Producers of open food (fillets, patties, fresh dough) need to lift packs and loose pieces from one belt to another on lines that are hosed down every shift. Today people do this work in cold, wet rooms. They need a stainless washdown delta robot with four axes: it moves the product in three directions and turns it about the upright.

It hangs over the belts from a frame that the line builder drills to the robot's pattern. Chlorinated foam, caustic and hot high-pressure jets reach every outside surface. Nothing may collect over the food. In a power cut the arms must hold with the load on. At switch-on the robot must know its position, even if it was moved while off, with no battery to change. After a collision the line's own fitters must be able to put the arms back.

It is a premium product. The maker builds stainless food machinery. The volume doesn't pay for press tools or moulds for plastic parts, and skilled polishers are few.

| Target or limit | Value |
|---|---|
| Volume | 200 a year |
| Load, gripper included | 8 kg |
| Work space | 1,600 mm across, 500 mm high |
| Pick cycle, 25 x 300 x 25 mm, with 8 kg | one a second |
| Turn of the tool | at least 180° each way |
| Tool face | ISO 9409-1-40-4-M6 |
| Lowest working position of the tool face under the frame's plane | 1,750 mm at most |
| Base and drives in plan, without the arms | inside a 1,100 mm circle |
| Mass | 280 kg at most |
| Washdown | IP69K |
| Lubricants | NSF H1 |
| Supply | 400 V three-phase, 9.4 kW of motors |

The designer's answer:

**What the line asks of the arms**

The hard places are the top of the work space, where the arms rise most, and its lower rim, 800 mm out, where one of them hangs almost straight down. Four cases size the parts: a fast pick with 8 kg, a power cut at speed, an arm running into its stop, and a collision.

**Reach without a sliding shaft over the food**

1. *The wrist motor rides on the platform.* A telescopic shaft from the base would keep that mass still. But it would span 850 mm at the top centre and √(1,350² + 800²) = 1,569 mm at the lower rim. That is 719 mm of sliding joint over open food. I accept the heavier platform.

2. *Forearms of 1,200 mm, upper arms of 528 mm.* At the rim a forearm swings sideways by asin(800/1,200) = 42°. A 1,000 mm forearm would need 53°, and at 51° a tie meets its crossbar. The platform's balls work 850 to 1,350 mm under the shoulders. This asks 41.5° up, about 450 mm out at the top, and 88.2° down at the lower rim. The range is 42° up and 89° down.

3. *The drives lie like a pinwheel.* Each motor and reducer sits on its shoulder's axis, beside the arm. Upright motors with bevel gears would add a mesh with backlash and height over the frame. Shoulder axes 138 mm from the centre leave about 20 mm between a pod and the next arm's hub; at 110 mm they would collide.

**A base under the jets**

4. *A 19 mm plate under a spun dome, all in 316.* Painted aluminium chips, and 304 pits sooner in chlorides. A deep cast base would need a large pattern, and a 100 mm high, 12 mm thick rim alone would add 13 kg. The 1.9 mm dome covers the cables. A nut at its apex clamps a thick crown on a post, so the nut's full force doesn't reach the dome's rim.

5. *Closed pods, without fans or fins.* The motor stands on the cast housing, which takes its heat. At an estimated 50 W and 3 W/K a pod warms by 17 K. Springless PTFE seals face the jets, with FKM grease seals behind them. Both run on tracks that are hard-chromed and ground.

**Torque, axis by axis**

6. Frameless motors are built into the pods, so one aluminium flange carries the front bearing, seals the reducer and holds the pod cover's thread.

| | J1 to J3 | J4 |
|---|---|---|
| Need | 122 N m rms for the pick cycle (estimate) | 9 N m: an 8 kg, 300 mm disc, 0.09 kg m², through 90° in 0.25 s |
| Motor × ratio | 9.5 × 40 = 380 N m before losses | 1.27 × 20 = 25 N m before losses |
| Drive, rated / peak | 350 / 500 N m | 19 / 38 N m |
| Motor speed | 580°/s × 40 = 3,870 rpm, of 4,500 | 1,700°/s × 20 = 5,670 rpm, of 6,000 |
| Output bearings | reducer's tapered rollers | reducer's crossed rollers |

Heat limits a shoulder to about 230 N m as a mean over minutes.

7. *Upper arm: a 57 x 6 mm tube.* At its root seam, 115 mm out, 350 N m leaves 274 N m. With a section modulus of 11,100 mm³ that is 25 MPa, or a range of 49 MPa when it reverses. This holds with the forearms in the arm's plane; at the rim their sideways pull comes on top, so the seam's life is to be tested. The ends are bevelled so that the seams go right through.

8. *Brakes.* 12 N m × 40 = 480 N m an arm, against an estimated 160 N m from weight and load. J4 turns about the upright, so it needs none.

**Joints that let go before they break**

9. *Open ball sockets, drawn together by sprung ties.* Captive joints would hide crevices and pass a collision into the arms. Each acetal cup sits on a 22 mm ball. A tie 32 mm from the balls pulls with 24 mm × 16.7 N/mm, or about 400 N. It closes by 3 mm as cups wear, and opens by 12 mm to free a socket. I estimate that a socket lets go at 3.1 kN along the rod. The 22 x 1.5 mm forearm buckles only at π²EI/L² = 6.7 kN.

10. *End stops.* A lug on the arm's hub meets an HDPE buffer (ultra-high-molecular grade) 0.5° past the working range. It is crushed and renewed after a hit. Rubber would throw the arm back.

**Position without a battery**

11. A 37-tooth pinion on each motor drives a 60-tooth wheel. Magnets on both tell 60 turns apart, and a shoulder motor makes 131/360 × 40 = 15. J4 has no stop and may be turned by hand past its range, but its reading repeats after 60/20 = 3 whole turns of the tool and so always gives its angle. With 49 and 51 teeth it would be lost 99° past the range. The small pinion lets the wrist can's ring pass over the wheel.

**Cables**

12. One receptacle on the plate takes all leads, which run on into the rear neck; those for the other drives then cross under the dome. Of the robot's own cables, only the 11 mm wrist cable lies outside. It has a plug at each end, so it is changed alone. Its eyes hold it clear of the arm, so that jets rinse behind it. The plastic cups insulate the platform, so the cable carries an earth core.

**Making 200 a year**

- Investment cast 316, then machined: drive housings, arm hubs, elbow heads, rod ends, tie forks, platform. Housing and hub need a slide each, for neck and tube bore.
- Spun and trimmed: dome, pod covers, wrist can. Their round shapes need only a mandrel.
- Turned: seal carriers, output hubs, cover rings, studs, motor parts, cups and glands.
- Plasma cut, faced on both sides and milled: base plate.
- Sawn tube: arms, forearms, ties.
- Cut from EPDM sheet: gaskets of necks and carriers.
- Seats and holes of arms and rods are cut after welding, so weld shrinkage doesn't touch their lengths.
- Bought: reducers, stators, rotors, brakes, bearings, seals, connectors, screws.

**Assembly and service**

1. Weld, machine, polish and passivate the arms, rods and covers.
2. Build each shoulder motor with its brake, encoder gears and board.
3. Bolt the reducer into its housing from the front; add hub, seal carrier, stops, catch basin and arm.
4. Lay the harness on the plate, hang the three drives, pass the plugs through each motor's window and bolt the motor in from behind.
5. Screw on pod covers and dome; build and close the wrist.
6. Lay the rods on their balls. A spreader opens each tie for its second pin.
7. Fit the wrist cable, test the seals, and zero each arm with a 6 mm pin.

A pod cover unscrews by two flats. A shoulder seal change takes off the arm, the stops, the catch basin and the carrier.

**Check against the brief**

| Target | Verdict |
|---|---|
| 8 kg | static hold by estimate, 160 N m against the 230 N m that heat allows; to be tested at the lower rim |
| 1,600 x 500 mm | met, with 0.5° to spare upward and 0.8° downward |
| One pick a second | to be tested |
| Tool turn | met, 360° each way against 180° |
| Tool face | met: a tool can centre on the 50 mm step, which is 8 mm long, or in the pilot, where screw heads leave 16 mm of depth; the 60 mm collar that covers the wash seal's lip would alone miss the standard's outside diameter by 10 mm |
| Lowest tool face | met: 1,350 + 53 + 150 + 19 = 1,572 mm under the plate's top, of 1,750 mm |
| Plan circle | met: 2 × (√(138² + 340²) + 118) = 970 mm, of 1,100 mm |
| Mass | 250 kg specified, to which pieces and cables add up by estimate, 30 kg under the limit; to be weighed |
| IP69K | to be tested |
| Chlorinated foam and caustic | missed for the acetal of cups, tie bushes, tie glands and cable clamps, which chlorine attacks; not shown for the FKM O-rings that the wash reaches, as caustic attacks many grades. Both need materials proven in the line's cleaners, and new cups a check of wear and grip |
| NSF H1 | specified for reducers, motor bearings, ties, O-rings and gears |
| Supply | met: 3 × 3 + 0.4 = 9.4 kW |
| Holding in a power cut | brakes: 480 against 160 N m, estimated; to be tested. Sockets: missed with worn cups. At the lower rim a brake stop may load one to an estimated 2.1 kN, against 2.5 kN where it lets go there. Once wear has closed a tie by 3 mm, it pulls 21 × 16.7 = 351 N and that drops to about 2.2 kN, too little to trust a load to: the ties need stronger springs, sized for worn cups and checked against the forearms' buckling and the lower stops, whose buffers count on the sockets letting go |
| Position without battery | met: for J1 to J3, 60 turns against 15; for J4, the reading repeats only after 3 whole turns of the tool |
| Refitting after a collision | to be tested; the tie spreader and the 6 mm zero pin must come with each robot. The spreader, which has to open a tie by 12 mm against 36 × 16.7 = 601 N, and more once the springs are stronger, is still to be designed |
| Nothing collects over the food | missed in places: the plate's rim and lugs are level, and so are the wrist can's top, 64 mm across, and the platform's three webs, behind crossbars that stand 4 mm higher. The zero pin's holes, the upturned hexagon sockets of the neck screws outside the dome and the seams of stop blocks, catch basins, covers, hub caps, ball studs and cable clamps are open to the wash. The can needs a domed end, the webs a fall to their sides, and the holes and hexagon sockets plugs. Rim and lugs must be milled to a fall around the level seats of the frame, the receptacle and the neck screws. For this the size of the frame's feet has to be settled, and a new place found for the receptacle, whose flange stands 1.4 mm from the dome's rim and would dam the fall. The seams need gaskets with a metal stop, as at the necks and carriers. The stops' must leave enough bearing face for screws that see 22 kN of prying, the covers' must bear a ring that is screwed down on them, and the basins, which overhang the carrier, need a narrower foot. The clamps, whose halves must stay apart to grip, need a rubber lining that fills their gap instead; its thickness and squeeze have to be worked out so that they still can't slide on the rod |
| Cost | not costed; the polishing hours must be worked out too, as skilled polishers are few |

The model below doesn't have the stronger springs, the falls, the receptacle's new place, the domed can, the plugs, the gaskets, the clamp linings, the tie spreader and the wash-proof plastics and rubbers that this table still asks for; all of them hold up its release.

Trade-offs that I accept:

- Lower down, two arms at 96° would set their forearms parallel and the platform would go slack, so the depth can't grow.
- The carrier's dowels have up to 0.02 mm of play each way, tolerances included, so from one end of it to the other the zero can shift by 2 × 0.02 × 528/102 = 0.21 mm at the elbow after a seal change.


design.py (build123d, millimetres) builds the pieces and their assembly, and ends with product, the parts list, where each made piece names the folder of its shop programs. Its other words: bodies: what moves as one, the first standing still; joins: how the copies of a body hold; couples: gears, screws, belts and cables; springs: their two ends; cables: drawn only; order: each copy with the way it comes from, and how far; show: about six seconds of the product at work; stands: false if it is held, hung or bolted down; mounted: what a wall, door or bench holds; yearly: how many are made in a year; spec: the ratings, loads, sizes and flows of such a product; drives: what moves each axis; tools: tool points with their payload; unit: two parts of one bought reducer or screw; tolerances: datums, sizes and fits that matter, by piece. Part 1 of 4:

FILE: design.py
"""Four-axis stainless washdown delta robot: 8 kg, work space 1,600 x 500 mm."""

from math import acos, asin, atan2, cos, degrees, hypot, pi, radians, sin, sqrt, tan
from types import SimpleNamespace
from typing import NamedTuple

from build123d import *


UP, DOWN = (0, 0, 1), (0, 0, -1)
ON_BASE = (Align.CENTER, Align.CENTER, Align.MIN)
COARSE = {3: 0.5, 4: 0.7, 5: 0.8, 6: 1, 8: 1.25, 10: 1.5, 12: 1.75}
CLEAR = {3: 3.4, 4: 4.5, 5: 5.5, 6: 6.6, 8: 9, 10: 11, 12: 13.5, 16: 17.5}
CAP_HEAD = {3: (5.5, 2.5), 4: (7, 3), 5: (8.5, 4), 6: (10, 5), 8: (13, 6), 10: (16, 8)}  # ISO 4762: head, key
HEX_HEAD = {4: (9, 7, 4), 6: (14, 10, 6.5), 8: (18, 13, 8), 10: (21, 16, 9.5)}  # hygienic screws: flange, flats, height
FLUSH_HEAD = (26.9, 8)  # ISO 10642 M12: head, key
SLIP, WIDE_SLIP = 0.04, 0.12  # play of a pilot in its bore; of the seal carrier's and the large motor's spigots
DOWEL_SLIP = 0.03  # plate, seal carrier and tool flange slide over their dowels, in holes that are reamed so much over size
NECK_DOWEL_ZONE, CARRIER_DOWEL_ZONE = 0.05, 0.04  # position tolerance of their holes
EDGE_BREAK = 0.4  # chamfer on the cut edges that a hand meets
SEAL_LEAD_IN = (1, 2.5)  # on a shaft that a seal goes over: a side, long
WASH_SEAL_PRESS = 0.08  # oversize of a wash seal's steel case
CAST_BLEND = 2  # inside corners of castings
WELD_PLAY = 0.4  # play of a cast spigot in its tube


class Holes(NamedTuple):
    """Equal holes from one face; out points out of the metal. A pitch makes them threads."""

    at: list
    out: tuple
    d: float
    depth: float
    pitch: float = 0
    reamed: bool = False
    through: bool = False
    sink: tuple = ()  # counterbore: diameter, depth
    cone: float = 0  # countersink of 90 degrees: diameter

    @property
    def core(self):
        return round(self.d - self.pitch + 0.01, 1)

    @property
    def drilled(self):
        return self.depth + (0 if self.through else 2 * self.pitch + 0.6 * self.reamed)

    def places(self, above=0):
        return [Plane(Vector(p) + Vector(self.out) * above, z_dir=self.out).location for p in self.at]

    def threads(self):
        return [thread(False, self.d, self.pitch, p, Vector(p) - Vector(self.out) * self.depth) for p in self.at]


def thread(male, d, pitch, start, end):
    ends = [[0, 0, p] if isinstance(p, (int, float)) else list(p) for p in (start, end)]
    return {"male": male, "d": d, "pitch": pitch, "from": ends[0], "to": ends[1]}


def polar(radius, angle, z=0):
    return (radius * cos(radians(angle)), radius * sin(radians(angle)), z)


def ring(radius, count, first, z):
    return [polar(radius, first + 360 * i / count, z) for i in range(count)]


def level(points, z):
    return [(p[0], p[1], z) for p in points]


def tapped(at, out, d, depth, pitch=None, through=False):
    return Holes(at, out, d, depth, pitch or COARSE[d], through=through)


def clear(at, out, d, depth, sink=()):
    return Holes(at, out, CLEAR[d], depth, through=True, sink=sink)


# ---- Skeleton
LIMBS = (90, 210, 330)  # rear, left and right arm
SHOULDER_R, UPPER_ARM, FOREARM, ROD_SPAN, PLATFORM_R = 138, 528, 1200, 165, 81
PLATFORM_Z = 53  # the platform's balls over the tool face
WORK_DEPTH = (850, 1350)  # the work space's top and bottom under the shoulders; its rim asks 35.7 degrees up and 88.2 down
ARM_UP, ARM_DOWN, ARM_POSE = 42, 89, 1  # degrees from level; two arms at 96 would set their forearms parallel
ARM_MIDDLE = 52  # with the two others here, an arm runs from end to end; the controller limits the three together
ROD_SWING = 50  # sideways; the rim asks 42, a power cut on the way to it 49. At 51 a tie meets its crossbar and lifts a socket off its ball
ELBOW_TURN, PLATFORM_BALL_TURN = (-30, 115), (-55, 60)
TIE_AT = 32  # from a ball to the tie's pin
ELBOW_R = SHOULDER_R + UPPER_ARM * cos(radians(ARM_POSE))
ROD_LEAN = degrees(asin((ELBOW_R - PLATFORM_R) / FOREARM))
SHOULDER_Z = PLATFORM_Z + UPPER_ARM * sin(radians(ARM_POSE)) + FOREARM * cos(radians(ROD_LEAN))
GASKET_T, GASKET_GAP = 2.5, 2  # EPDM sheet, and the gap at its metal stop

# ---- Drive housing. A drive's pieces: x outward, y up, z along the shoulder axis from the arm's plane to the motor
POD_D, POD_FRONT, POD_SEAM, POD_TIP, POD_EDGE = 236, 80, 218, 458, 5
NECK_W, NECK_H, NECK_END, NECK_BLEND, NECK_WALL, NECK_REBATE = 174, 150, 210, 80, 12, 5
FRONT_ROOM_D, REAR_ROOM_D, BULKHEAD, BULKHEAD_T = 184, 204, 118, 22  # the rear wall takes the motor's heat
POD_SPIGOT_D, MOTOR_SEAT = 226, POD_SEAM + 10  # the cover's O-ring slides on this spigot
CABLE_WAY_W, CABLE_WAY_FROM = 110, 144  # opening from the neck into the rear room
NECK_SCREWS = tapped([(x, NECK_H, z) for x, z in ((67, 98), (67, 192), (-33, 192), (-67, 98))], (0, 1, 0), 12, 22)
NECK_DOWELS = Holes([(0, NECK_H, 94), (20, NECK_H, 196)], (0, 1, 0), 8, 10, reamed=True)
PORT_Y, PORT_Z, DRAIN_Y, DRAIN_Z = -115, 172, -117, 108  # spot faces on the underside
CABLE_PORT = Holes([(0, PORT_Y, PORT_Z)], (0, -1, 0), 25, 14, 1.5, through=True)
DRAIN_PORT = tapped([(0, DRAIN_Y, DRAIN_Z)], (0, -1, 0), 12, 10, 1.5)
DRAIN_WAY = Holes(DRAIN_PORT.at, (0, -1, 0), 6, 26, through=True)
PORT_FACE_D, DRAIN_FACE_D = 40, 24

# ---- Shoulder reducer: two planetary stages, output flange on its own tapered rollers
RATIO = 40
REDUCER_D, REDUCER_FLANGE_D, REDUCER_FLANGE_T, REDUCER_FRONT, REDUCER_REAR = 140, 179, 10, 90, MOTOR_SEAT - 1
OUTPUT_D, OUTPUT_Z, OUTPUT_PILOT_D, OUTPUT_BOLT_R = 100, 82, 40, 31.5
REDUCER_SCREWS = tapped(ring(80, 8, 22.5, BULKHEAD), DOWN, 8, 14)
ARM_SCREWS = tapped(ring(OUTPUT_BOLT_R, 6, 0, OUTPUT_Z), DOWN, 10, 21)
HUB_SCREWS = tapped(ring(OUTPUT_BOLT_R, 3, 30, OUTPUT_Z), DOWN, 6, 15)
HUB_DOWELS = Holes(ring(OUTPUT_BOLT_R, 3, 90, OUTPUT_Z), DOWN, 8, 11, reamed=True)  # with the screws' grip they carry the rotor's 2,200 N m at a stop

# ---- Seal carrier, output hub, catch basin and stops
SEAL_D, SEAL_OD, SEAL_W = 90, 110, 12  # DIN 3760
CARRIER_D, CARRIER_Z, CARRIER_BOSS_D, CARRIER_NOSE, CARRIER_LIP, CARRIER_SPIGOT = 226, 70, 124, 52, 2, 17
CARRIER_BOLT_R = 102
CARRIER_REBATE = 3  # for the gasket at its rim; it stays clear of the basin's gland
CARRIER_SCREWS = tapped([polar(CARRIER_BOLT_R, a, POD_FRONT) for a in (60, 120, 180, 300)], DOWN, 6, 12)  # the stops' screws complete the ring
BASIN_PORT = tapped([(0, -CARRIER_BOLT_R, POD_FRONT)], DOWN, 10, 19, 1)
BASIN_SHANK_D, BASIN_RELIEF = 12, (8.4, POD_FRONT + 4.5, 2)
BASIN_GLAND = Holes(BASIN_PORT.at, DOWN, BASIN_SHANK_D + 0.2, 5, sink=(14.5, 2.1))  # for the O-ring on the shank
BASIN_WAY = Holes(BASIN_PORT.at, DOWN, 5, DRAIN_Z - POD_FRONT, through=True)
BASIN_D, BASIN_L, BASIN_ROOM_D, BASIN_FLOOR, BASIN_THREAD, GLASS_D, GLASS_T = 40, 25, 26, 65, 17, 30, 4
BASIN_FLATS = (36, CARRIER_Z - BASIN_L, CARRIER_Z - BASIN_L + 12)
LUG_AT, LUG_HALF, LUG_R, LUG_Z = 135, 17, (56, 68, 111), (12, 30, 44, 62)  # stop lug on the arm hub, in degrees from the arm
# A buffer is crushed at 33 MPa and renewed after a hit. Upward, the 420 J of an arm at full speed with forearms, platform and 8 kg end at 51 degrees
# and 41 kN; at 53, where the tube would meet the plate, it has taken 560 J. Downward such a hit makes the sockets let go, and the 290 J that
# are left end at 96 degrees; two arms together end at 94
BUFFER_D, BUFFER_L, BUFFER_R, BUFFER_Z, BUFFER_STUD, BUFFER_EDGE, STOP_MARGIN = 30, 32, 92, 49, 10, 1, 0.5
BUFFER_RELIEF = (6.2, -2, 2)
STOP_INNER_R, STOP_END, STOP_WALL, STOP_H, STOP_FOOT = 80, 58, 13, 37, 24  # degrees count from the buffer's tip
STOP_BOLTS, STOP_PINS = (34.5, 51.5), (26, 43)  # of a buffer's 41 kN, the first dowel takes 29 kN in shear, the first screw 22 kN of prying
STOP_PIN_D, STOP_PIN_IN, CARRIER_PIN_IN = 10, 12, 13  # the dowels' length in the block, and in the housing
STOP_PIN_L = STOP_PIN_IN + POD_FRONT - CARRIER_Z
CARRIER_PIN_L = STOP_PIN_L + CARRIER_PIN_IN
STOP_TIPS = {1: LUG_AT + LUG_HALF + ARM_UP + STOP_MARGIN, -1: LUG_AT - LUG_HALF - ARM_DOWN - STOP_MARGIN}  # by the way the arm turns: up, down
STOP_SCREWS = tapped([polar(CARRIER_BOLT_R, tip + way * a, POD_FRONT) for way, tip in STOP_TIPS.items() for a in STOP_BOLTS], DOWN, 10, 19)
# Each stop's first dowel runs on into the housing; these two clock the carrier, and with it the arm's zero
CARRIER_DOWELS, STOP_DOWELS = [Holes([polar(CARRIER_BOLT_R, tip + way * a, POD_FRONT) for way, tip in STOP_TIPS.items()],
                                     DOWN, STOP_PIN_D, CARRIER_PIN_IN, reamed=True) for a in STOP_PINS]
ZERO_HOLE = Holes([polar(BUFFER_R, LUG_AT, LUG_Z[3])], UP, 6, 43, reamed=True, through=True)  # a pin through the lug sets the arm level
ZERO_SEAT = Holes(level(ZERO_HOLE.at, CARRIER_Z), DOWN, 6, 6, reamed=True)
CARRIER_HOLES = [clear(level(CARRIER_SCREWS.at, CARRIER_Z), DOWN, 6, POD_FRONT - CARRIER_Z),
                 Holes(level(BASIN_PORT.at, CARRIER_Z), DOWN, 12.5, POD_FRONT - CARRIER_Z, through=True),
                 clear(level(STOP_SCREWS.at, CARRIER_Z), DOWN, 10, POD_FRONT - CARRIER_Z), ZERO_SEAT,
                 Holes(level(CARRIER_DOWELS.at + STOP_DOWELS.at, CARRIER_Z), DOWN, STOP_PIN_D + DOWEL_SLIP, POD_FRONT - CARRIER_Z, reamed=True, through=True)]
HUB_FACE, HUB_BORE, HUB_PILOT_L, HUB_SINK = 34, 20, 5, 16  # the output hub's face toward the arm
HUB_L = OUTPUT_Z - HUB_FACE
HUB_GROOVE = (SEAL_D - 3.2, HUB_FACE + 4, 2.65)  # O-ring grooves: root, start, width
CARRIER_GROOVE = (FRONT_ROOM_D - 5, POD_FRONT + 2, 4.15)
OUTPUT_HUB_HOLES = [clear(level(ARM_SCREWS.at, HUB_FACE), DOWN, 10, HUB_L), clear(level(HUB_SCREWS.at, HUB_FACE), DOWN, 6, HUB_L, (11, HUB_SINK)),
                    Holes(level(HUB_DOWELS.at, HUB_FACE), DOWN, 8, HUB_L, reamed=True, through=True)]

# ---- Motors, built from frameless kits; the wrist's is in the platform's frame
ARM_MOTOR = SimpleNamespace(
    seat=MOTOR_SEAT, flange_t=22, thread=220, pitch=2, nose_d=90, nose_l=9, nose_groove=(86.8, MOTOR_SEAT - 6.5, 2.65), bolt_r=97, bolt=8, bolt_l=35,
    barrel_d=130, barrel_l=112, stator_d=115, rim=2, stack_at=20, stack=67, turns=11, gap_d=68, rotor_bore=40, pilot=4, slip=WIDE_SLIP,
    front=(25, 52, 15), rear=(20, 47, 14), wave=(39.2, 0.6, 2.2), wave_free=3.7, shield_d=160, shield_t=16, tie_r=72.5, tie=6, tie_l=140, tie_first=45,
    drive_d=24, drive_l=48, seal=(40, 7), key=(8, 7, 4, 25), pinion=8, pinion_l=50,
    brake_l=50, lead_r=86, lead_d=2.7, window=(32, 26), socket_d=26, socket_thread=(16, 1.5, 6), socket_flat=1.5)
WRIST_MOTOR = SimpleNamespace(
    seat=40, flange_t=12, thread=84, pitch=1.5, nose_d=36, nose_l=5, nose_groove=(33.6, 36.3, 2), bolt_r=38, bolt=3, bolt_l=16,
    barrel_d=66, barrel_l=56, stator_d=60, rim=1.5, stack_at=12, stack=30, turns=6, gap_d=34, rotor_bore=16, pilot=3, slip=2 * SLIP,
    front=(10, 26, 8), rear=(10, 26, 8), wave=(21.4, 0.3, 1.3), wave_free=2.3, shield_d=80, shield_t=9, tie_r=36, tie=3, tie_l=70, tie_first=22.5,
    drive_d=9, drive_l=28, seal=(19, 5), key=(3, 3, 1.8, 14), pinion=3, pinion_l=16,
    brake_l=0, lead_r=36.2, lead_d=1.4, window=(6.4, 15), socket_d=15, socket_thread=(9, 0, 2.4), socket_flat=0.5)
for m in (ARM_MOTOR, WRIST_MOTOR):
    m.face = m.seat + m.flange_t  # the barrel stands here
    m.end = m.face + m.barrel_l  # the end shield
    m.back = m.end + m.shield_t
    m.tail = m.back + m.brake_l  # the shaft's end, and the face under the encoder's standoffs
    m.stack_z = m.face + m.stack_at
    m.front_z, m.rear_z = m.face + m.pilot - m.front[2], m.end - m.pilot  # the bearings
    m.tip = m.front_z - 3 - m.drive_l
    m.key_z = m.tip + 3 + m.key[3] / 2
    m.pinion_hole = tapped([(0, 0, m.tip)], DOWN, m.pinion, 2 * m.pinion + 2)
    m.pinion_seat = m.tip + 2 * m.pinion - m.pinion_l
    m.socket_z = (m.stack_z + m.stack + m.rear_z) / 2
    m.bolts = tapped(ring(m.bolt_r, 4, 45, m.seat), UP, m.bolt, 2 * m.bolt + 2)
    m.ties = tapped(ring(m.tie_r, 4, m.tie_first, m.face), UP, m.tie, 2 * m.tie + 2)
    m.flange_holes = [clear(level(m.bolts.at, m.face), UP, m.bolt, m.flange_t), m.ties]
    m.shield_holes = [clear(level(m.ties.at, m.back), UP, m.tie, m.shield_t)]
    m.socket = Holes([(0, m.barrel_d / 2 - m.socket_flat, m.socket_z)], (0, 1, 0), m.socket_thread[0],
                     (m.barrel_d - m.stator_d) / 2, m.socket_thread[1], through=True)
WAVE_PRESS = 0.2  # a wave washer is higher than its room and preloads both bearings; it is drawn so far into the shield
PLUG_D, PLUG_L, PLUG_THREAD, PLUG_GRIP = 28, 78, 23, 10  # M23 x 1 power plug, which passes the flange's window
POWER_MOUTH = ARM_MOTOR.socket_z - 30
BRAKE_D, BRAKE_BORE, BRAKE_HUB_D, BRAKE_HUB_L, BRAKE_FLANGE, BRAKE_DISC, BRAKE_PLATE, BRAKE_KEY = 103, 19, 30, 20, 7, 7, 6, (6, 6, 3.5, 14)
BRAKE_GAP = 0.15  # each side of the disc, with the coil powered
BRAKE_PILOT_D, BRAKE_PILOT_L = BRAKE_HUB_D + 1, 3  # the shield's spigot centres the brake, and with it the encoder's wheel and board
BRAKE_KEY_Z = ARM_MOTOR.back + BRAKE_FLANGE + BRAKE_HUB_L / 2
BRAKE_SCREWS = tapped(ring(45, 3, 30, ARM_MOTOR.back), UP, 5, 12)
BRAKE_LEAD = Holes([(0, 54, ARM_MOTOR.back)], UP, 4.5, ARM_MOTOR.shield_t + ARM_MOTOR.pilot, through=True)
BOARD_D, BOARD_T, BOARD_HOLE_D, BOARD_SOCKET_Y, STANDOFF = 64, 1.6, 3.2, 17, 12
BOARD_HOLES = ring(25, 3, 30, 0)
HEADER_W = (16, 21)  # encoder's and wrist motor's header
# The teeth have no common factor, so the two magnets' angles repeat only after 60 turns of the motor. An arm's makes 15; the wrist's 60 are
# three whole turns of the tool, so they always give its angle. The wheel leaves the way free for a long key to the wrist motor's screws
GEAR_MODULE, PINION_TEETH, WHEEL_TEETH, GEAR_BACKLASH, WHEEL_ANGLE = 0.5, 37, 60, 0.04, 340
GEAR_SPREAD = 0.1  # on the centre distance: room for its scatter and for the warm wheel's growth
WHEEL_AT = polar(GEAR_MODULE * (PINION_TEETH + WHEEL_TEETH) / 2 + GEAR_SPREAD, WHEEL_ANGLE)
GEAR_FOOT_D, GEAR_Z, GEAR_HUB_D, GEAR_TOP = 8, (0.6, 4.6), 12, 9.8  # z from the shaft's end; the magnets stand 1 mm under their sensors
MAGNET_D, MAGNET_H, MAGNET_FIT = 8, 2.5, 0.1  # play for glue in the pinion, press in the wheel
PINION_THREAD, PINION_STUD, PINION_RELIEF, PINION_FLATS = 4, 6, (3, -1.3, 1.3), (11, GEAR_Z[1] + 1.2, GEAR_TOP)
WHEEL_PIN, WHEEL_PLAY, WHEEL_ROOM_D = (4, 4, 3, 7, 7, 3), 0.1, 7.4  # shoulder screw: shoulder, long; thread, long; head, high
for m in (ARM_MOTOR, WRIST_MOTOR):
    m.standoffs = tapped(level(BOARD_HOLES, m.tail), UP, 3, 7)
    m.tail_hole = tapped([(0, 0, m.tail)], UP, PINION_THREAD, PINION_STUD + 1.5)
    m.wheel_hole = tapped(level([WHEEL_AT], m.tail), UP, WHEEL_PIN[2], WHEEL_PIN[3] + 1)
BRAKE_BACK_HOLES = ARM_MOTOR.wheel_hole._replace(at=level([*BOARD_HOLES, WHEEL_AT], ARM_MOTOR.brake_l))
ARM_MOTOR.shield_holes += [BRAKE_SCREWS, BRAKE_LEAD]
WRIST_EARTH_HOLE = tapped([(-9, 27, WRIST_MOTOR.back)], UP, 3, 6.5)
WRIST_MOTOR.shield_holes += [tapped(WRIST_MOTOR.standoffs.at + WRIST_MOTOR.wheel_hole.at, UP, 3, WRIST_MOTOR.shield_t + WRIST_MOTOR.pilot, through=True),
                             WRIST_EARTH_HOLE]

# ---- Covers: spun shells, welded to threaded rings that seal on a spigot and have two spanner flats
SHELL_T, CAN_D, CAN_T, CAN_TOP, CAN_EDGE, SPIGOT_PLAY = 1.52, 94, 1.21, 145, 15, 0.15
POD_RING = SimpleNamespace(motor=ARM_MOTOR, d=POD_D, shell=SHELL_T, seam=POD_SEAM, bore=POD_SPIGOT_D, lead_in=1,
                           groove=(230.6, 2, 4.15), flats=(230, 12, 20), lip=22, length=32)
CAN_RING = SimpleNamespace(motor=WRIST_MOTOR, d=CAN_D, shell=CAN_T, seam=33, bore=88, lead_in=0.8,
                           groove=(90.2, 2, 2), flats=(90, 9, 19), lip=24, length=28)

# ---- Base plate and dome; z from the plate's underside
PLATE_R, PLATE_T, PLATE_LUG_R, PLATE_LUG_W, PLATE_LUG_ROOT = 222, 19, 280, 124, (228, 77)
MOUNT_R, MOUNT_PITCH = 253, 70
ARM_RELIEF = (60, 12)  # radius and depth in the rim over each arm, for its buffer's travel
DOME_R, DOME_H, DOME_RIM_R, DOME_FLAT_R, DOME_BEND = 222, 117, 205, 12, 4
DOME_T = 1.9
# The rim presses the O-ring with 3.8 kN. The shell gives 0.1 mm under it, at 93 MPa, which leaves the cord squeezed by 22 %
DOME_GROOVE, DOME_GROOVE_DEPTH, DOME_CORD = (197.8, 203.2), 3, 4
DOME_TOP = PLATE_T + DOME_H
CROWN_D, CROWN_T, CROWN_RIM = 80, 10, 4  # doubler under the apex; the nut clamps it on the post with 10 N m
POST_D, POST_THREAD, POST_STUD, POST_STUD_D, POST_STUD_THREAD = 20, 12, 22, 8, 14
POST_TOP = DOME_TOP - DOME_T - CROWN_T
POST_FLATS, POST_RELIEF = (17, POST_TOP - 30, POST_TOP - 15), (8.4, PLATE_T - 2, 2)
SOCKET_AT, SOCKET_D, SOCKET_FLANGE, SOCKET_PITCH = (34, 160), 46, 57, 44.5  # main receptacle, on the rear drive's neck
SOCKET_SHELL = 22  # its potted back shell, in which the cores fan out, runs on into the plate's hole
PLATE_WAY_AT, PLATE_WAY_D = (-50, 140), 44  # cable hole over each neck


def on_plate(limb, x, z, height):
    """A point of a drive's neck, in the plate's frame."""
    return tuple((Rot(0, 0, limb) * Pos(SHOULDER_R + x, -z, height)).position)


def on_lugs(offsets):
    return [on_plate(a, MOUNT_R - SHOULDER_R, PLATE_R - PLATE_LUG_W / 2 + s, PLATE_T) for a in LIMBS for s in offsets]


SOCKET_CENTRE = on_plate(LIMBS[0], *SOCKET_AT, PLATE_T)
SOCKET_PLACE = Pos(SOCKET_CENTRE) * Rot(0, 0, degrees(atan2(SOCKET_CENTRE[1], SOCKET_CENTRE[0])))
SOCKET_CORNERS = ring(SOCKET_PITCH / sqrt(2), 4, 45, 0)
SOCKET_SCREWS = tapped([tuple((SOCKET_PLACE * Pos(p)).position) for p in SOCKET_CORNERS], UP, 4, 9.5)
POST_HOLE = tapped([(0, 0, PLATE_T)], UP, 10, 13.5, 1)
EARTH_HOLE = tapped([polar(120, 75, PLATE_T)], UP, 6, 11)
PLATE_BOLT_HOLES = clear([on_plate(a, x, z, PLATE_T) for a in LIMBS for x, _, z in NECK_SCREWS.at], UP, 12, PLATE_T)._replace(cone=FLUSH_HEAD[0])
PLATE_MOUNT_HOLES = clear(on_lugs((-MOUNT_PITCH / 2, MOUNT_PITCH / 2)), UP, 16, PLATE_T)
PLATE_MOUNT_DOWELS = Holes(on_lugs((0,)), UP, 8, PLATE_T, reamed=True, through=True)
PLATE_CUT_HOLES = [Holes([on_plate(a, *PLATE_WAY_AT, PLATE_T) for a in LIMBS], UP, PLATE_WAY_D, PLATE_T, through=True),
                   Holes([SOCKET_CENTRE], UP, SOCKET_D, PLATE_T, through=True)]
PLATE_TOP_HOLES = [SOCKET_SCREWS, POST_HOLE, EARTH_HOLE, PLATE_BOLT_HOLES, PLATE_MOUNT_DOWELS]
PLATE_DOWELS = Holes([on_plate(a, x, z, 0) for a in LIMBS for x, _, z in NECK_DOWELS.at], DOWN, NECK_DOWELS.d + DOWEL_SLIP, 11, reamed=True)

# ---- Upper arm, in its drive's frame with the elbow's balls on the x axis
ARM_HUB_D, ARM_HUB_Z, ARM_HUB_ROOM_D, ARM_HUB_FLOOR, ARM_HUB_TAPER = 136, (-36, 44), 122, 20, 9
TUBE_D, TUBE_RISE, TUBE_DROP, TUBE_FROM = 57, 4.3, 8, 115
TUBE_WALL, SPIGOT_L, SPIGOT_BORE = 6, 8, 36  # the root seam sees a range of 49 MPa at 350 N m each way, under its fatigue limit
TUBE_BEVEL = 4.5  # at 45 degrees; the seam fills it and is ground flush
FLARE_D, FLARE_FROM, FLARE_TO, FLARE_BLEND = 68, 50, 100, 3
TUBE_PLACE = Pos(0, -TUBE_DROP, 0) * Rot(0, 0, TUBE_RISE)  # x along the tube
HEAD_AT, HEAD_Y, _ = (TUBE_PLACE.inverse() * Pos(UPPER_ARM, 0, 0)).position
HEAD_X, HEAD_FOOT, BAR_D, BAR_L = (-12, 5), 96, 20, 120
TUBE_L = HEAD_AT + HEAD_X[0] - TUBE_FROM
CAP_T, CAP_CROWN, CAP_SPIGOT, CAP_BOSS_D = 3, 3, 7, 22  # cap over the arm's screws
CAP_POST_L = 55  # the standoff that the cap is drawn against
CAP_FLOOR = ARM_HUB_FLOOR - CAP_POST_L
CAP_GROOVE = (ARM_HUB_ROOM_D - 3.2, ARM_HUB_Z[0] + 2, 2.65)
ARM_HUB_HOLES = [clear(level(ARM_SCREWS.at, HUB_FACE), UP, 10, HUB_FACE - ARM_HUB_FLOOR),
                 Holes(level(HUB_DOWELS.at, HUB_FACE), UP, 8, HUB_FACE - ARM_HUB_FLOOR, reamed=True, through=True),
                 tapped([(0, 0, HUB_FACE)], UP, 8, HUB_FACE - ARM_HUB_FLOOR, through=True), ZERO_HOLE]
EYE_D, EYE_BORE, EYE_T, EYE_STAND, EYE_FOOT = 28, 16, 6.35, 15, 10
EYE_SLOT = 11.5  # the cable goes in from the side, before its grommet
EYES = ((137, 35), (487, 0))  # along the tube, slant

# ---- Ball joints; z along the stud toward the crossbar, x along the rod
BALL_D, BALL_FLAT, STUD_NECK_D, STUD_CONE, STUD_COLLAR_D, STUD_FLATS, STUD_THREAD = 22, 10, 12, (13.5, 17), 16, 14, 14
STUD_SEAT = (ROD_SPAN - BAR_L) / 2
STUD_D, STUD_BLEND, STUD_RELIEF = 10, 1.6, (7.8, STUD_SEAT, 2.5)
STUD_DEPTH = STUD_THREAD + 2.5
# The sockets are open toward the crossbar. A cup seats its ball from the equator to 27 degrees; under the tie's pull a new one holds when the brakes drop, a worn one has too little in hand,
# and lets go in a crash
CUP_D, CUP_W, CUP_BORE, CUP_PRESS, CUP_PLAY = 24.5, 7, 19.6, 0.08, 0.04
CUP_SEAT_D = BALL_D + CUP_PRESS + CUP_PLAY  # as turned; pressing the cup in closes its seat to a running fit
RING_D, RING_W, RING_LIP_D = 28, 11, 20.5
SHANK_W, SHANK_T, SHANK_RAMP, SHANK_CONE, ROD_FROM, ROD_SPIGOT_L, PIN_BOSS_D = 11, 8.4, 23, (58, 66), 68, 5, 12.4
ROD_D, ROD_WALL = 22, 1.5
PIN_D, PIN_L, PIN_THREAD, BUSH_D, BUSH_FLANGE = 5, 17, 4.4, 7, (9, 0.5)
BUSH_HOLE = Holes([(TIE_AT, SHANK_W / 2, 0)], (0, 1, 0), BUSH_D, SHANK_W, reamed=True, through=True)
TIE_D, TIE_WALL, FORK_L, FORK_SLOT, FORK_DEPTH, FORK_W = 20, 1.5, 25, 12.3, 22, 16.7
FORK_LEAD_IN = (5.5, 20)  # from the pin, degrees
PIN_HOLE = Holes([(0, FORK_W / 2, 0)], (0, 1, 0), PIN_D, FORK_W, reamed=True, through=True)
# A tie is a sealed drawbar: a spring between its gland and the piston on its plunger draws the forks together. They can close by 3 mm as the cups wear,
# and open by 12, which frees a socket. z from the pin at the tube's end
TIE_BORE, TIE_WEAR = TIE_D - 2 * TIE_WALL, 3
TIE_SPRING = SimpleNamespace(wire=3, outer=16.3, coils=18, free=100, fitted=76)  # 16.7 N/mm
PLUNGER_D, PLUNGER_PLAY, PLUNGER_HEAD, PLUNGER_THREAD = 8, 0.08, 7, 6
TIE_GLAND_HEAD, TIE_GLAND_L, TIE_GLAND_FLATS = 4, 9, 17
TIE_END = ROD_SPAN - FORK_L - PLUNGER_HEAD - TIE_WEAR - TIE_GLAND_HEAD  # of the tube
TIE_THREAD = tapped([(0, 0, TIE_END - FORK_L)], UP, 18, TIE_GLAND_L + 2, 1)
TIE_GLAND_RELIEF, TIE_GLAND_GROOVE = (16.6, TIE_END - 1.5, 1.5), (10.3, TIE_END, 2)
TIE_MOUTH_D, TIE_MOUTH_LEAD_IN = 18.2, 0.2  # an O-ring in the gland's thread relief seals in this bore
PISTON_D, PISTON_L, PISTON_LAND, PISTON_FLATS = TIE_BORE - 0.4, 7, 3.5, 14
PISTON_Z = TIE_END - TIE_GLAND_L - TIE_SPRING.fitted  # its face under the spring, which stops on the plunger's shoulder
PLUNGER_RELIEF = (4.5, PISTON_Z - 1.5, 1.5)

# ---- Wrist cable and its clamps; x from the rod toward the cable
CABLE_D, CABLE_OFF = 11, 38.5
# The cable has a plug at each end. Receptacles: thread, flange, its height, length inside
BASE_INLET, WRIST_INLET = (25, 38, 7, 16), (20, 26, 4, 10)
INLET_THREAD, INLET_NOSE, INLET_BORE, CABLE_NUT, CABLE_PLUG_L = 18, 9, 12.4, (24, 6), 20
CLAMP_X, CLAMP_T, CLAMP_H, CLAMP_GAP, CLAMP_SCREWS_X = (-26, 58), 14, 15.5, 1, (-19.5, 22, 51.5)
CLAMPS_AT = (198, 1015)  # from the platform's ball
CLAMP_HOLES = clear([(x, CLAMP_H, 0) for x in CLAMP_SCREWS_X], (0, 1, 0), 4, CLAMP_H)
CLAMP_THREADS = tapped(CLAMP_HOLES.at, (0, 1, 0), 4, CLAMP_H, through=True)

# ---- Platform; z from the plane of its balls, y toward the cable's receptacle
PLATFORM_TURN, LOBES = 60, (30, 150, 270)
NOSE_D, NOSE_Z, BODY_Z, WEB_T, WEB_W = 78, -37, -13, 12, (54, 84)
GLAND_PAD_W, GLAND_Y, GLAND_Z = 30, 54, 14  # behind the can
GLAND_PORT = Holes([(0, GLAND_Y, GLAND_Z)], (0, 1, 0), 20, 15, 1.5, through=True)
WRIST_RATIO = 20
WRIST_ROOM_D, WRIST_SEAT, WRIST_CAVITY_D, WRIST_CAVITY_Z = 82, -5, 65, -13
WRIST_REDUCER_D, WRIST_FLANGE_D, WRIST_FLANGE_T, WRIST_OUTPUT_D, WRIST_OUTPUT_Z, WRIST_REAR = 48, 66, 8, 36, -19, 39.6
WRIST_SEAL_D, WRIST_SEAL_OD, WRIST_SEAL_W = 50, 68, 8  # DIN 3760
WRIST_SEAL_SEAT = NOSE_Z + 2 * WRIST_SEAL_W + 0.5  # a grease seal, and a wash seal under it
MARK_D, MARK_DEPTH, MARK_L = 2.4, 0.6, 7  # witness marks on nose and tool flange, in line at J4's zero
WRIST_SCREWS = tapped(ring(28.5, 6, 0, WRIST_SEAT), DOWN, 4, WRIST_FLANGE_T, through=True)
PLATFORM_HOLES = clear(level(WRIST_SCREWS.at, WRIST_CAVITY_Z), DOWN, 4, WRIST_SEAT - WRIST_CAVITY_Z)
PLATFORM_STUDS = [tapped([tuple((Rot(0, 0, a) * Pos(PLATFORM_R, s * BAR_L / 2, 0)).position)], polar(s, a + 90), STUD_D, STUD_DEPTH)
                  for a in LOBES for s in (1, -1)]
HEAD_STUDS = [tapped([(0, 0, s * BAR_L / 2)], (0, 0, s), STUD_D, STUD_DEPTH) for s in (1, -1)]
TOOL_D, TOOL_Z, TOOL_T, TOOL_PILOT_D, TOOL_PILOT_L, TOOL_BOLT_R, TOOL_RECESS = 60, -PLATFORM_Z, 6.5, 25, 21, 20, 2  # ISO 9409-1-40-4-M6
TOOL_STEP_D, TOOL_STEP = 50, 8  # the standard's outside diameter, under the collar that covers the wash seal's lip
TOOL_SCREWS = tapped(ring(8, 5, 0, WRIST_OUTPUT_Z), DOWN, 5, 9)  # their grip carries J4's peak; the heads stand on the pilot's floor
TOOL_DOWEL = Holes([polar(14, 180, WRIST_OUTPUT_Z)], DOWN, 4, 5, reamed=True)
TOOL_HOLES = [tapped(ring(TOOL_BOLT_R, 4, 45, TOOL_Z), DOWN, 6, 9), Holes([polar(TOOL_BOLT_R, 0, TOOL_Z)], DOWN, 6, 7, reamed=True),
              clear(level(TOOL_SCREWS.at, TOOL_Z + TOOL_PILOT_L), DOWN, TOOL_SCREWS.d, WRIST_OUTPUT_Z - TOOL_Z - TOOL_PILOT_L)]
TOOL_BACK_DOWEL = TOOL_DOWEL._replace(out=UP, d=TOOL_DOWEL.d + DOWEL_SLIP, depth=5.5)


# ---- Features that many pieces share
def profile(*corners):
    """Half section of a round piece from (diameter, z); a third number rounds that corner, or chamfers it if negative."""
    with BuildSketch() as half:
        Polygon(*[(c[0] / 2, c[1]) for c in corners], align=None)
        for d, z, size in (c for c in corners if len(c) == 3):
            corner = half.vertices().sort_by_distance((d / 2, z, 0))[0]
            fillet(corner, size) if size > 0 else chamfer(corner, -size)
    return Plane.XZ * half.sketch


def groove(d, root, start, width):
    """Corners of a groove in a diameter, with z rising."""
    return (d, start), (root, start), (root, start + width), (d, start + width)


def cut(*patterns):
    """Drills, reams, taps and counterbores the piece that is being built."""
    for holes in patterns:
        bores = [(holes.d, holes.depth), (holes.core, holes.drilled)] if holes.pitch and not holes.through else [(holes.d, holes.drilled)]
        for d, depth in bores + ([holes.sink] if holes.sink else []):
            with Locations(*holes.places(-depth)):
                Cylinder(d / 2, depth, align=ON_BASE, mode=Mode.SUBTRACT)
        if holes.cone:
            with Locations(*holes.places(-holes.cone / 2)):
                Cone(0, holes.cone / 2, holes.cone / 2, align=ON_BASE, mode=Mode.SUBTRACT)


def disc(d, low, high, mode=Mode.ADD, at=((0, 0),)):
    with Locations(*level(at, low)):
        Cylinder(d / 2, high - low, align=ON_BASE, mode=mode)


def flats(across, low, high):
    with Locations(*[(0, s * (across / 2 + 10), low) for s in (1, -1)]):
        Box(3 * across, 20, high - low, align=ON_BASE, mode=Mode.SUBTRACT)


def hexagon(across, low, high, mode=Mode.ADD):
    extrude(Plane.XY.offset(low) * Face(Wire.make_polygon(ring(across / sqrt(3), 6, 0, 0))), high - low, mode=mode)


def face_at(piece, point):
    return min(piece.faces().filter_by(GeomType.PLANE), key=lambda face: face.distance_to(point))


def witness_mark(d, low):
    disc(MARK_D, low, low + MARK_L, Mode.SUBTRACT, [(0, (d + MARK_D) / 2 - MARK_DEPTH)])


def spigot_rebate(r):
    """Turns the end of a housing down to the spigot of a cover's ring, and breaks the shoulder's edge."""
    spigot, end = r.bore - SPIGOT_PLAY, r.motor.seat
    revolve(profile((r.d + 1, r.seam - EDGE_BREAK - 0.5), (r.d - 2 * EDGE_BREAK, r.seam), (spigot, r.seam), (spigot, end - r.lead_in),
                    (spigot - 2 * r.lead_in, end), (r.d + 1, end)), Axis.Z, mode=Mode.SUBTRACT)


def keyway(d, key, z):
    """DIN 6885 form A, on the +y side of a shaft."""
    width, _, depth, length = key
    with BuildSketch(Plane.XZ.offset(depth - d / 2)) as slot:
        with Locations((0, z)):
            SlotOverall(length, width, rotation=90)
    extrude(slot.sketch, -d, mode=Mode.SUBTRACT)


def hub_keyway(d, key, low, high):
    with Locations((0, 0, low)):
        Box(key[0], d / 2 + key[1] - key[2] + 0.3, high - low, align=(Align.CENTER, Align.MIN, Align.MIN), mode=Mode.SUBTRACT)


def tube(d, wall, length):
    with BuildPart() as part:
        disc(d, 0, length)
        disc(d - 2 * wall, 0, length, Mode.SUBTRACT)
    return part.part


def spun(inside, thickness):
    """A shell of even thickness round its mandrel's line."""
    with BuildPart() as part:
        revolve(Plane.XZ * Face(inside.offset_2d(thickness, side=Side.RIGHT, closed=True)), Axis.Z)
    return part.part


# ---- Base
def plate_outline():
    with BuildSketch() as outline:
        Circle(PLATE_R)
        with PolarLocations(0, len(LIMBS), LIMBS[0]):
            Polygon((0, -PLATE_R), (PLATE_LUG_R, -PLATE_R), (PLATE_LUG_R, PLATE_LUG_W - PLATE_R),
                    (PLATE_LUG_ROOT[0], -PLATE_LUG_ROOT[1]), (0, -PLATE_LUG_ROOT[1]), align=None)
        fillet([v for v in outline.vertices() if hypot(v.X, v.Y) > PLATE_R + 1], 6)
        fillet([v for v in outline.vertices() if abs(hypot(v.X, v.Y) - PLATE_R) < 0.01 and min(hypot(v.X - x, v.Y - y)
                for x, y, _ in ring(PLATE_R, 3, 0, 0)) > 1], 12)
        with PolarLocations(PLATE_R + ARM_RELIEF[0] - ARM_RELIEF[1], len(LIMBS), LIMBS[0]):
            Circle(ARM_RELIEF[0], mode=Mode.SUBTRACT)
    return outline.sketch


def make_base_plate():
    with BuildPart() as part:
        extrude(plate_outline(), PLATE_T)
        cut(*PLATE_CUT_HOLES, PLATE_MOUNT_HOLES)
        chamfer(part.edges().filter_by(Plane.XY), EDGE_BREAK)
        revolve(profile(*[(2 * r, PLATE_T - h) for r, h in zip((*DOME_GROOVE, *DOME_GROOVE[::-1]), (0, 0, DOME_GROOVE_DEPTH, DOME_GROOVE_DEPTH))]),
                Axis.Z, mode=Mode.SUBTRACT)
        cut(*PLATE_TOP_HOLES, PLATE_DOWELS)
    return part.part


def dome_line():
    """Inside of the dome, from the apex; z runs toward the rim."""
    r, rim = DOME_R - DOME_T, DOME_H - DOME_T
    centre = sqrt(r**2 - DOME_FLAT_R**2)
    foot = (sqrt(r**2 - (centre - rim) ** 2), rim)
    with BuildLine() as line:
        Line((CLEAR[8] / 2, 0), (DOME_FLAT_R, 0))
        RadiusArc((DOME_FLAT_R, 0), foot, -r)
        Line(foot, (DOME_RIM_R, rim))
        fillet(line.vertices().sort_by_distance((*foot, 0))[0], DOME_BEND + DOME_T)
    return line.wire()


def make_dome():
    with BuildPart() as part:
        add(spun(dome_line(), DOME_T))
        chamfer(part.edges().filter_by(Plane.XY).group_by(SortBy.LENGTH)[-1], EDGE_BREAK)
    return part.part


def make_dome_crown(stock=0):
    """Lies in the dome's apex and spreads the nut's pull; z as for the dome."""
    r, hole, seat = DOME_R - DOME_T, CLEAR[8] / 2, CROWN_T + stock
    edge = (CROWN_D / 2, sqrt(r**2 - DOME_FLAT_R**2) - sqrt(r**2 - CROWN_D**2 / 4))
    with BuildPart() as part:
        with BuildSketch(Plane.XZ):
            with BuildLine():
                Polyline(edge, (edge[0], edge[1] + CROWN_RIM), (POST_D / 2 + 2, CROWN_T), *[(POST_D / 2 + 2, seat)] * (stock > 0),
                         (hole, seat), (hole, 0), (DOME_FLAT_R, 0))
                RadiusArc((DOME_FLAT_R, 0), edge, -r)
            make_face()
        revolve(axis=Axis.Z)
    return part.part


def make_dome_post():
    """Its shoulder stops the crown, so that the nut's torque never reaches the shell."""
    tip, top = PLATE_T - POST_THREAD, POST_TOP + POST_STUD
    with BuildPart() as part:
        revolve(profile((0, tip), (POST_HOLE.d, tip, -0.8), *groove(POST_HOLE.d, *POST_RELIEF)[:3], (POST_D, PLATE_T, -0.5),
                        (POST_D, POST_TOP, -0.5), (POST_STUD_D, POST_TOP), (POST_STUD_D, top, -0.9), (0, top)), Axis.Z)
        flats(*POST_FLATS)
    return part.part


# ---- Drive housing
def neck_outline(inset=0):
    with BuildSketch(Plane.XZ.offset(-NECK_H)) as outline:
        with Locations((0, (POD_FRONT + NECK_END) / 2)):
            RectangleRounded(NECK_W - 2 * inset, NECK_END - POD_FRONT - 2 * inset, POD_EDGE)
    return outline.sketch


def neck_room(above=0):
    """The neck's pocket between its bosses, and the cable way on into the barrel."""
    with BuildSketch() as plan:
        with Locations((0, (POD_FRONT + NECK_END) / 2)):
            RectangleRounded(NECK_W - 2 * NECK_WALL, NECK_END - POD_FRONT - 2 * NECK_WALL, 6)
        for holes, boss in ((NECK_SCREWS, 13), (NECK_DOWELS, 9)):
            with Locations(*[(x, z) for x, _, z in holes.at]):
                Circle(boss, mode=Mode.SUBTRACT)
    with BuildSketch() as way:
        with Locations((0, (CABLE_WAY_FROM + POD_SEAM) / 2)):
            RectangleRounded(CABLE_WAY_W, POD_SEAM - CABLE_WAY_FROM, 10)
        add(plan.sketch, mode=Mode.INTERSECT)
    with BuildPart() as room:
        extrude(Plane.XZ.offset(-NECK_H - above) * plan.sketch, NECK_H / 2 + above)
        disc(POD_D, 0, POD_SEAM, Mode.SUBTRACT)
        extrude(Plane.XZ.offset(-NECK_H) * way.sketch, NECK_H / 2)
    return room.part


def ribbed_room(d, motor, rib_r):
    """A round room with a rib under each of the motor's screws."""
    with BuildSketch() as room:
        Circle(d / 2)
        with PolarLocations(motor.bolt_r + rib_r, 4, 45):
            SlotCenterToCenter(2 * rib_r, 2 * rib_r, mode=Mode.SUBTRACT)
        fillet([v for v in room.vertices() if abs(hypot(v.X, v.Y) - d / 2) < 0.01 and abs(v.Y) > 1], rib_r / 3)
    return room.sketch


def housing_rear_room(above=0):
    with BuildPart() as room:
        extrude(Plane.XY.offset(BULKHEAD + BULKHEAD_T) * ribbed_room(REAR_ROOM_D, ARM_MOTOR, 10), MOTOR_SEAT - BULKHEAD - BULKHEAD_T + above)
        fillet(room.faces().sort_by(Axis.Z)[0].edges(), 2.5)
    return room.part


def housing_body():
    """The housing's outer shape."""
    with BuildPart() as part:
        with BuildSketch(Plane.XY.offset(POD_FRONT)) as side:
            with Locations(Rot(0, 0, 90)):
                Circle(POD_D / 2)
            Rectangle(NECK_W, NECK_H, align=(Align.CENTER, Align.MIN))
            fillet(side.vertices().filter_by(lambda v: 1 < v.Y < NECK_H - 1), NECK_BLEND)
        extrude(amount=NECK_END - POD_FRONT)
        fillet([e for e in part.faces().sort_by(Axis.Z)[0].edges() if e.center().Y < NECK_H - 1], POD_EDGE)
        disc(POD_D, NECK_END, MOTOR_SEAT)
    return part.part


def make_drive_housing():
    rear = BULKHEAD + BULKHEAD_T
    with BuildPart() as part:
        add(housing_body())
        add(housing_rear_room(), mode=Mode.SUBTRACT)
        add(neck_room(), mode=Mode.SUBTRACT)
        revolve(profile((0, POD_FRONT), (FRONT_ROOM_D + 2, POD_FRONT), (FRONT_ROOM_D, POD_FRONT + 1), (FRONT_ROOM_D, BULKHEAD),
                        (REDUCER_D + 1, BULKHEAD), (REDUCER_D, BULKHEAD + 0.5), (REDUCER_D, rear), (0, rear)), Axis.Z, mode=Mode.SUBTRACT)
        extrude(neck_outline(-NECK_REBATE) - neck_outline(NECK_REBATE), GASKET_GAP, mode=Mode.SUBTRACT)
        chamfer(face_at(part, (0, NECK_H - GASKET_GAP, NECK_END - NECK_REBATE / 2)).outer_wire().edges(), EDGE_BREAK)
        for port, d in ((CABLE_PORT, PORT_FACE_D), (DRAIN_PORT, DRAIN_FACE_D)):
            with Locations(*port.places()):
                Cylinder(d / 2, 5, align=ON_BASE, mode=Mode.SUBTRACT)
        chamfer([e for e in part.edges().filter_by(GeomType.BSPLINE) if (e.center() - Vector(CABLE_PORT.at[0])).length < PORT_FACE_D], EDGE_BREAK)
        spigot_rebate(POD_RING)
        cut(REDUCER_SCREWS, CARRIER_SCREWS, STOP_SCREWS, CARRIER_DOWELS, BASIN_GLAND, BASIN_PORT, BASIN_WAY,
            ARM_MOTOR.bolts, NECK_SCREWS, NECK_DOWELS, CABLE_PORT, DRAIN_PORT, DRAIN_WAY)
    return part.part


def make_neck_gasket():
    with BuildPart() as part:
        with BuildSketch():
            RectangleRounded(NECK_W, NECK_END - POD_FRONT, POD_EDGE)
            RectangleRounded(NECK_W - 2 * NECK_REBATE + 0.4, NECK_END - POD_FRONT - 2 * NECK_REBATE + 0.4, POD_EDGE, mode=Mode.SUBTRACT)
        extrude(amount=GASKET_T)
    return part.part


def make_seal_carrier():
    spigot, end, seat = FRONT_ROOM_D - WIDE_SLIP, POD_FRONT + CARRIER_SPIGOT, CARRIER_NOSE + CARRIER_LIP
    recess, floor = REDUCER_D + 3, REDUCER_FRONT - 2
    land, rebate = CARRIER_D - 2 * CARRIER_REBATE, POD_FRONT - GASKET_GAP
    with BuildPart() as part:
        revolve(profile((SEAL_D + 10, CARRIER_NOSE, -0.4), (CARRIER_BOSS_D, CARRIER_NOSE, 3), (CARRIER_BOSS_D, CARRIER_Z, 3),
                        (CARRIER_D, CARRIER_Z, 2), (CARRIER_D, rebate, -0.4), (land, rebate), (land, POD_FRONT), (spigot, POD_FRONT),
                        *groove(spigot, *CARRIER_GROOVE), (spigot, end, -0.8), (recess, end, -0.5), (recess, floor),
                        (SEAL_OD + 1.6, floor), (SEAL_OD, floor - 2.5), (SEAL_OD, seat), (SEAL_D + 10, seat)),
                Axis.Z)
        cut(*CARRIER_HOLES)
    return part.part


def make_carrier_gasket():
    return tube(CARRIER_D, CARRIER_REBATE - 0.2, GASKET_T)

def make_output_hub(stock=0):
    track = SEAL_D + 2 * stock
    with BuildPart() as part:
        revolve(profile((HUB_BORE, HUB_FACE, -0.5), (track - 2 * SEAL_LEAD_IN[0], HUB_FACE), (track, HUB_FACE + SEAL_LEAD_IN[1]),
                        *groove(track, *HUB_GROOVE), (track, OUTPUT_Z, -0.5), (OUTPUT_PILOT_D - SLIP, OUTPUT_Z),
                        (OUTPUT_PILOT_D - SLIP, OUTPUT_Z + HUB_PILOT_L, -0.8), (HUB_BORE, OUTPUT_Z + HUB_PILOT_L)), Axis.Z)
        cut(*OUTPUT_HUB_HOLES)
    return part.part


def make_catch_basin():
    """Grease that gets past the reducer's seal runs into it and shows behind the glass."""
    front, tip = CARRIER_Z - BASIN_L, POD_FRONT + BASIN_THREAD
    with BuildPart() as part:
        revolve(profile((GLASS_D, front, -0.4), (BASIN_D, front, 3), (BASIN_D, CARRIER_Z, -0.5),
                        (BASIN_SHANK_D, CARRIER_Z), (BASIN_SHANK_D, BASIN_RELIEF[1], -1),
                        *groove(BASIN_PORT.d, *BASIN_RELIEF)[1:], (BASIN_PORT.d, tip, -0.8), (BASIN_WAY.d, tip),
                        (BASIN_WAY.d, BASIN_FLOOR), (BASIN_ROOM_D, BASIN_FLOOR), (BASIN_ROOM_D, front + GLASS_T), (GLASS_D, front + GLASS_T)), Axis.Z)
        flats(*BASIN_FLATS)
    return part.part


def stop_outline(way):
    """Seen along the shoulder's axis, with the buffer's tip on the x axis."""
    with BuildSketch() as plan:
        Circle(CARRIER_D / 2)
        Circle(STOP_INNER_R, mode=Mode.SUBTRACT)
        Polygon((BUFFER_L / tan(radians(STOP_END)), BUFFER_L), (CARRIER_D, BUFFER_L), polar(CARRIER_D, STOP_END)[:2], align=None, mode=Mode.INTERSECT)
        fillet(plan.vertices(), 2)
    return plan.sketch if way > 0 else mirror(plan.sketch, Plane.XZ)


def stop_holes(way):
    return (clear([polar(CARRIER_BOLT_R, way * a, CARRIER_Z - STOP_FOOT) for a in STOP_BOLTS], DOWN, 10, STOP_FOOT),
            tapped([(BUFFER_R, way * BUFFER_L, BUFFER_Z)], (0, -way, 0), 8, BUFFER_STUD + 2),
            Holes([polar(CARRIER_BOLT_R, way * a, CARRIER_Z) for a in STOP_PINS], UP, STOP_PIN_D, STOP_PIN_IN + 0.5, reamed=True))


def stop_block(way):
    """Backs a buffer. Two dowels take the blow; its screws go through the carrier into the housing."""
    plan = stop_outline(way)
    with BuildPart() as part:
        extrude(Plane.XY.offset(CARRIER_Z) * plan, STOP_H, dir=DOWN)
        with Locations((0, way * (BUFFER_L + STOP_WALL + CARRIER_D / 2), CARRIER_Z - STOP_H)):
            Box(CARRIER_D, CARRIER_D, STOP_H - STOP_FOOT, align=ON_BASE, mode=Mode.SUBTRACT)
        cut(*stop_holes(way))
    return part.part


def make_upper_stop():
    return stop_block(1)


def make_lower_stop():
    return stop_block(-1)


def make_stop_buffer():
    with BuildPart() as part:
        revolve(profile((0, -BUFFER_STUD), (8, -BUFFER_STUD, -0.8), *groove(8, *BUFFER_RELIEF)[:3], (BUFFER_D, 0),
                        (BUFFER_D, BUFFER_L, -BUFFER_EDGE), (0, BUFFER_L)), Axis.Z)
    return part.part


# ---- Motors
def motor_flange(m):
    """Front bearing shield; the cover screws on its rim, its nose seals the reducer, and its window passes the plugs."""
    bore, pilot, nose, top = m.front[1], m.stator_d - 2 * m.rim - m.slip, m.nose_d - SLIP, m.face + m.pilot
    front, seat = m.seat - m.nose_l, m.seat - m.nose_l + m.seal[1]
    with BuildPart() as part:
        revolve(profile((m.seal[0], front, -0.5), (nose, front, -0.8), *groove(nose, *m.nose_groove), (nose, m.seat),
                        (m.thread, m.seat, -0.7 * m.pitch), (m.thread, m.face, -0.7 * m.pitch),
                        (pilot, m.face), (pilot, top, -0.6), (bore, top, -0.6), (bore, m.front_z), (bore - 5, m.front_z),
                        (bore - 5, m.front_z - 2), (m.seal[0] - 3, m.front_z - 2), (m.seal[0] - 3, seat), (m.seal[0], seat)), Axis.Z)
        cut(*m.flange_holes)
        with BuildSketch(Plane.XY.offset(m.seat)):
            with Locations((0, m.lead_r)):
                SlotCenterToCenter(m.window[1], m.window[0])
        extrude(amount=m.flange_t, mode=Mode.SUBTRACT)
    return part.part


def motor_barrel(m):
    step = m.stator_d - 2 * m.rim
    with BuildPart() as part:
        revolve(profile((step, m.face, -0.5), (m.barrel_d, m.face, -0.5), (m.barrel_d, m.end, -0.5),
                        (m.stator_d, m.end, -0.6), (m.stator_d, m.stack_z), (step, m.stack_z)), Axis.Z)
        with Locations(*m.socket.places()):
            Cylinder(m.socket_d / 2 + 0.5, 5, align=ON_BASE, mode=Mode.SUBTRACT)
        cut(m.socket)
    return part.part


def motor_shield(m):
    bore, pilot, floor = m.rear[1], m.stator_d - m.slip, m.rear_z + m.rear[2] + m.wave[2]
    top = m.back + (BRAKE_PILOT_L if m.brake_l else 0)
    spigot = [(BRAKE_PILOT_D - SLIP, m.back), (BRAKE_PILOT_D - SLIP, top, -0.5)] if m.brake_l else []
    with BuildPart() as part:
        revolve(profile((bore, m.rear_z, -0.6), (pilot, m.rear_z, -0.6), (pilot, m.end), (m.shield_d, m.end, -0.5),
                        (m.shield_d, m.back, -1), *spigot, (m.rear[0] + 4, top, -0.4), (m.rear[0] + 4, floor), (bore, floor)), Axis.Z)
        cut(*m.shield_holes)
    return part.part


def rotor_shaft(m, stock=0):
    front, rear, drive, seat = m.front[0], m.rear[0], m.drive_d - 0.02, m.rotor_bore - 0.03
    shoulder, collar, past = m.face + m.pilot, m.stack_z - m.rim * 2, m.rear_z + m.rear[2] + 1
    with BuildPart() as part:
        revolve(profile((0, m.tip), (drive + 2 * stock, m.tip, -0.6 - stock), (drive + 2 * stock, m.tip + m.drive_l - 1),
                        (front + 2 * stock, m.tip + m.drive_l), (front + 2 * stock, shoulder), (1.25 * front, shoulder, -0.3), (1.25 * front, collar),
                        (m.rotor_bore + 5, collar, -0.3), (m.rotor_bore + 5, m.stack_z), (seat, m.stack_z),
                        (seat, m.stack_z + m.stack, -0.6), (1.3 * rear, m.stack_z + m.stack), (1.3 * rear, m.rear_z, -0.3),
                        (rear + 2 * stock, m.rear_z), (rear + 2 * stock, past), (rear - 1.02, past + 1), (rear - 1.02, m.tail, -0.5), (0, m.tail)), Axis.Z)
        keyway(m.drive_d, m.key, m.key_z)
        if m.brake_l:
            keyway(BRAKE_BORE, BRAKE_KEY, BRAKE_KEY_Z)
        cut(m.tail_hole, m.pinion_hole)
    return part.part


def make_motor_flange():
    return motor_flange(ARM_MOTOR)


def make_motor_barrel():
    return motor_barrel(ARM_MOTOR)


def make_motor_shield():
    return motor_shield(ARM_MOTOR)


def make_rotor_shaft(stock=0):
    return rotor_shaft(ARM_MOTOR, stock)


def make_wrist_motor_flange():
    return motor_flange(WRIST_MOTOR)


def make_wrist_motor_barrel():
    return motor_barrel(WRIST_MOTOR)


def wrist_shield_square():
    with BuildSketch(Plane.XY.offset(WRIST_MOTOR.back)) as square:
        Rectangle(WRIST_MOTOR.barrel_d, WRIST_MOTOR.barrel_d, rotation=WRIST_MOTOR.tie_first + 45)
    return square.sketch


def make_wrist_motor_shield():
    """Its flats let the leads pass inside the can's ring, and a long key reach the flange's screws."""
    with BuildPart() as part:
        add(motor_shield(WRIST_MOTOR))
        extrude(wrist_shield_square(), -WRIST_MOTOR.barrel_l, mode=Mode.INTERSECT)
    return part.part


def make_wrist_rotor_shaft(stock=0):
    return rotor_shaft(WRIST_MOTOR, stock)


def make_encoder_board():
    with BuildPart() as part:
        disc(BOARD_D, 0, BOARD_T)
        disc(BOARD_HOLE_D, 0, BOARD_T, Mode.SUBTRACT, BOARD_HOLES)
    return part.part


def gear_blank(teeth, foot):
    """Foot, rim and the magnet's hub."""
    tip, (low, high) = GEAR_MODULE * (teeth + 2), GEAR_Z
    return [(GEAR_FOOT_D, foot), (GEAR_FOOT_D, low), (tip, low), (tip, high), (GEAR_HUB_D, high), (GEAR_HUB_D, GEAR_TOP, -0.3)]


def hobbed(blank, teeth):
    """Involute teeth of 20 degrees; one stands on the x axis."""
    pitch, angle = GEAR_MODULE * teeth / 2, radians(20)

    def flank(side):
        for r in (pitch - 1.25 * GEAR_MODULE, pitch, pitch + 1.2 * GEAR_MODULE):
            roll = acos(min(1, pitch * cos(angle) / r))  # under the base circle the flank is radial
            half = (pi * GEAR_MODULE / 2 - GEAR_BACKLASH) / (2 * pitch) + tan(angle) - angle - tan(roll) + roll
            yield polar(r, side * (180 / teeth - degrees(half)))[:2]

    left, right = list(flank(1)), list(flank(-1))
    with BuildSketch() as gap:
        with BuildLine():
            ThreePointArc(left)
            ThreePointArc(right)
            Line(left[0], right[0])
            Line(left[-1], right[-1])
        make_face()
    with BuildPart() as part:
        add(blank)
        with BuildSketch():
            with PolarLocations(0, teeth, 180 / teeth):
                add(gap.sketch)
        extrude(amount=GEAR_TOP, mode=Mode.SUBTRACT)
    return part.part


def encoder_pinion_blank():
    seat, floor = MAGNET_D + MAGNET_FIT, GEAR_TOP - MAGNET_H
    with BuildPart() as part:
        revolve(profile((0, -PINION_STUD), (PINION_THREAD, -PINION_STUD, -0.5), *groove(PINION_THREAD, *PINION_RELIEF)[:3],
                        *gear_blank(PINION_TEETH, 0), (seat, GEAR_TOP), (seat, floor), (0, floor)), Axis.Z)
        flats(*PINION_FLATS)
    return part.part


def make_encoder_pinion():
    return hobbed(encoder_pinion_blank(), PINION_TEETH)


def encoder_wheel_blank():
    """Its screw's head lies in the room under the magnet."""
    bore, seat, floor, head = WHEEL_PIN[0], MAGNET_D - MAGNET_FIT, GEAR_TOP - MAGNET_H, WHEEL_PIN[1] - WHEEL_PLAY
    with BuildPart() as part:
        revolve(profile((bore, WHEEL_PLAY), *gear_blank(WHEEL_TEETH, WHEEL_PLAY), (seat, GEAR_TOP, -0.3), (seat, floor),
                        (WHEEL_ROOM_D, floor), (WHEEL_ROOM_D, head), (bore, head)), Axis.Z)
    return part.part


def make_encoder_wheel():
    return hobbed(encoder_wheel_blank(), WHEEL_TEETH)
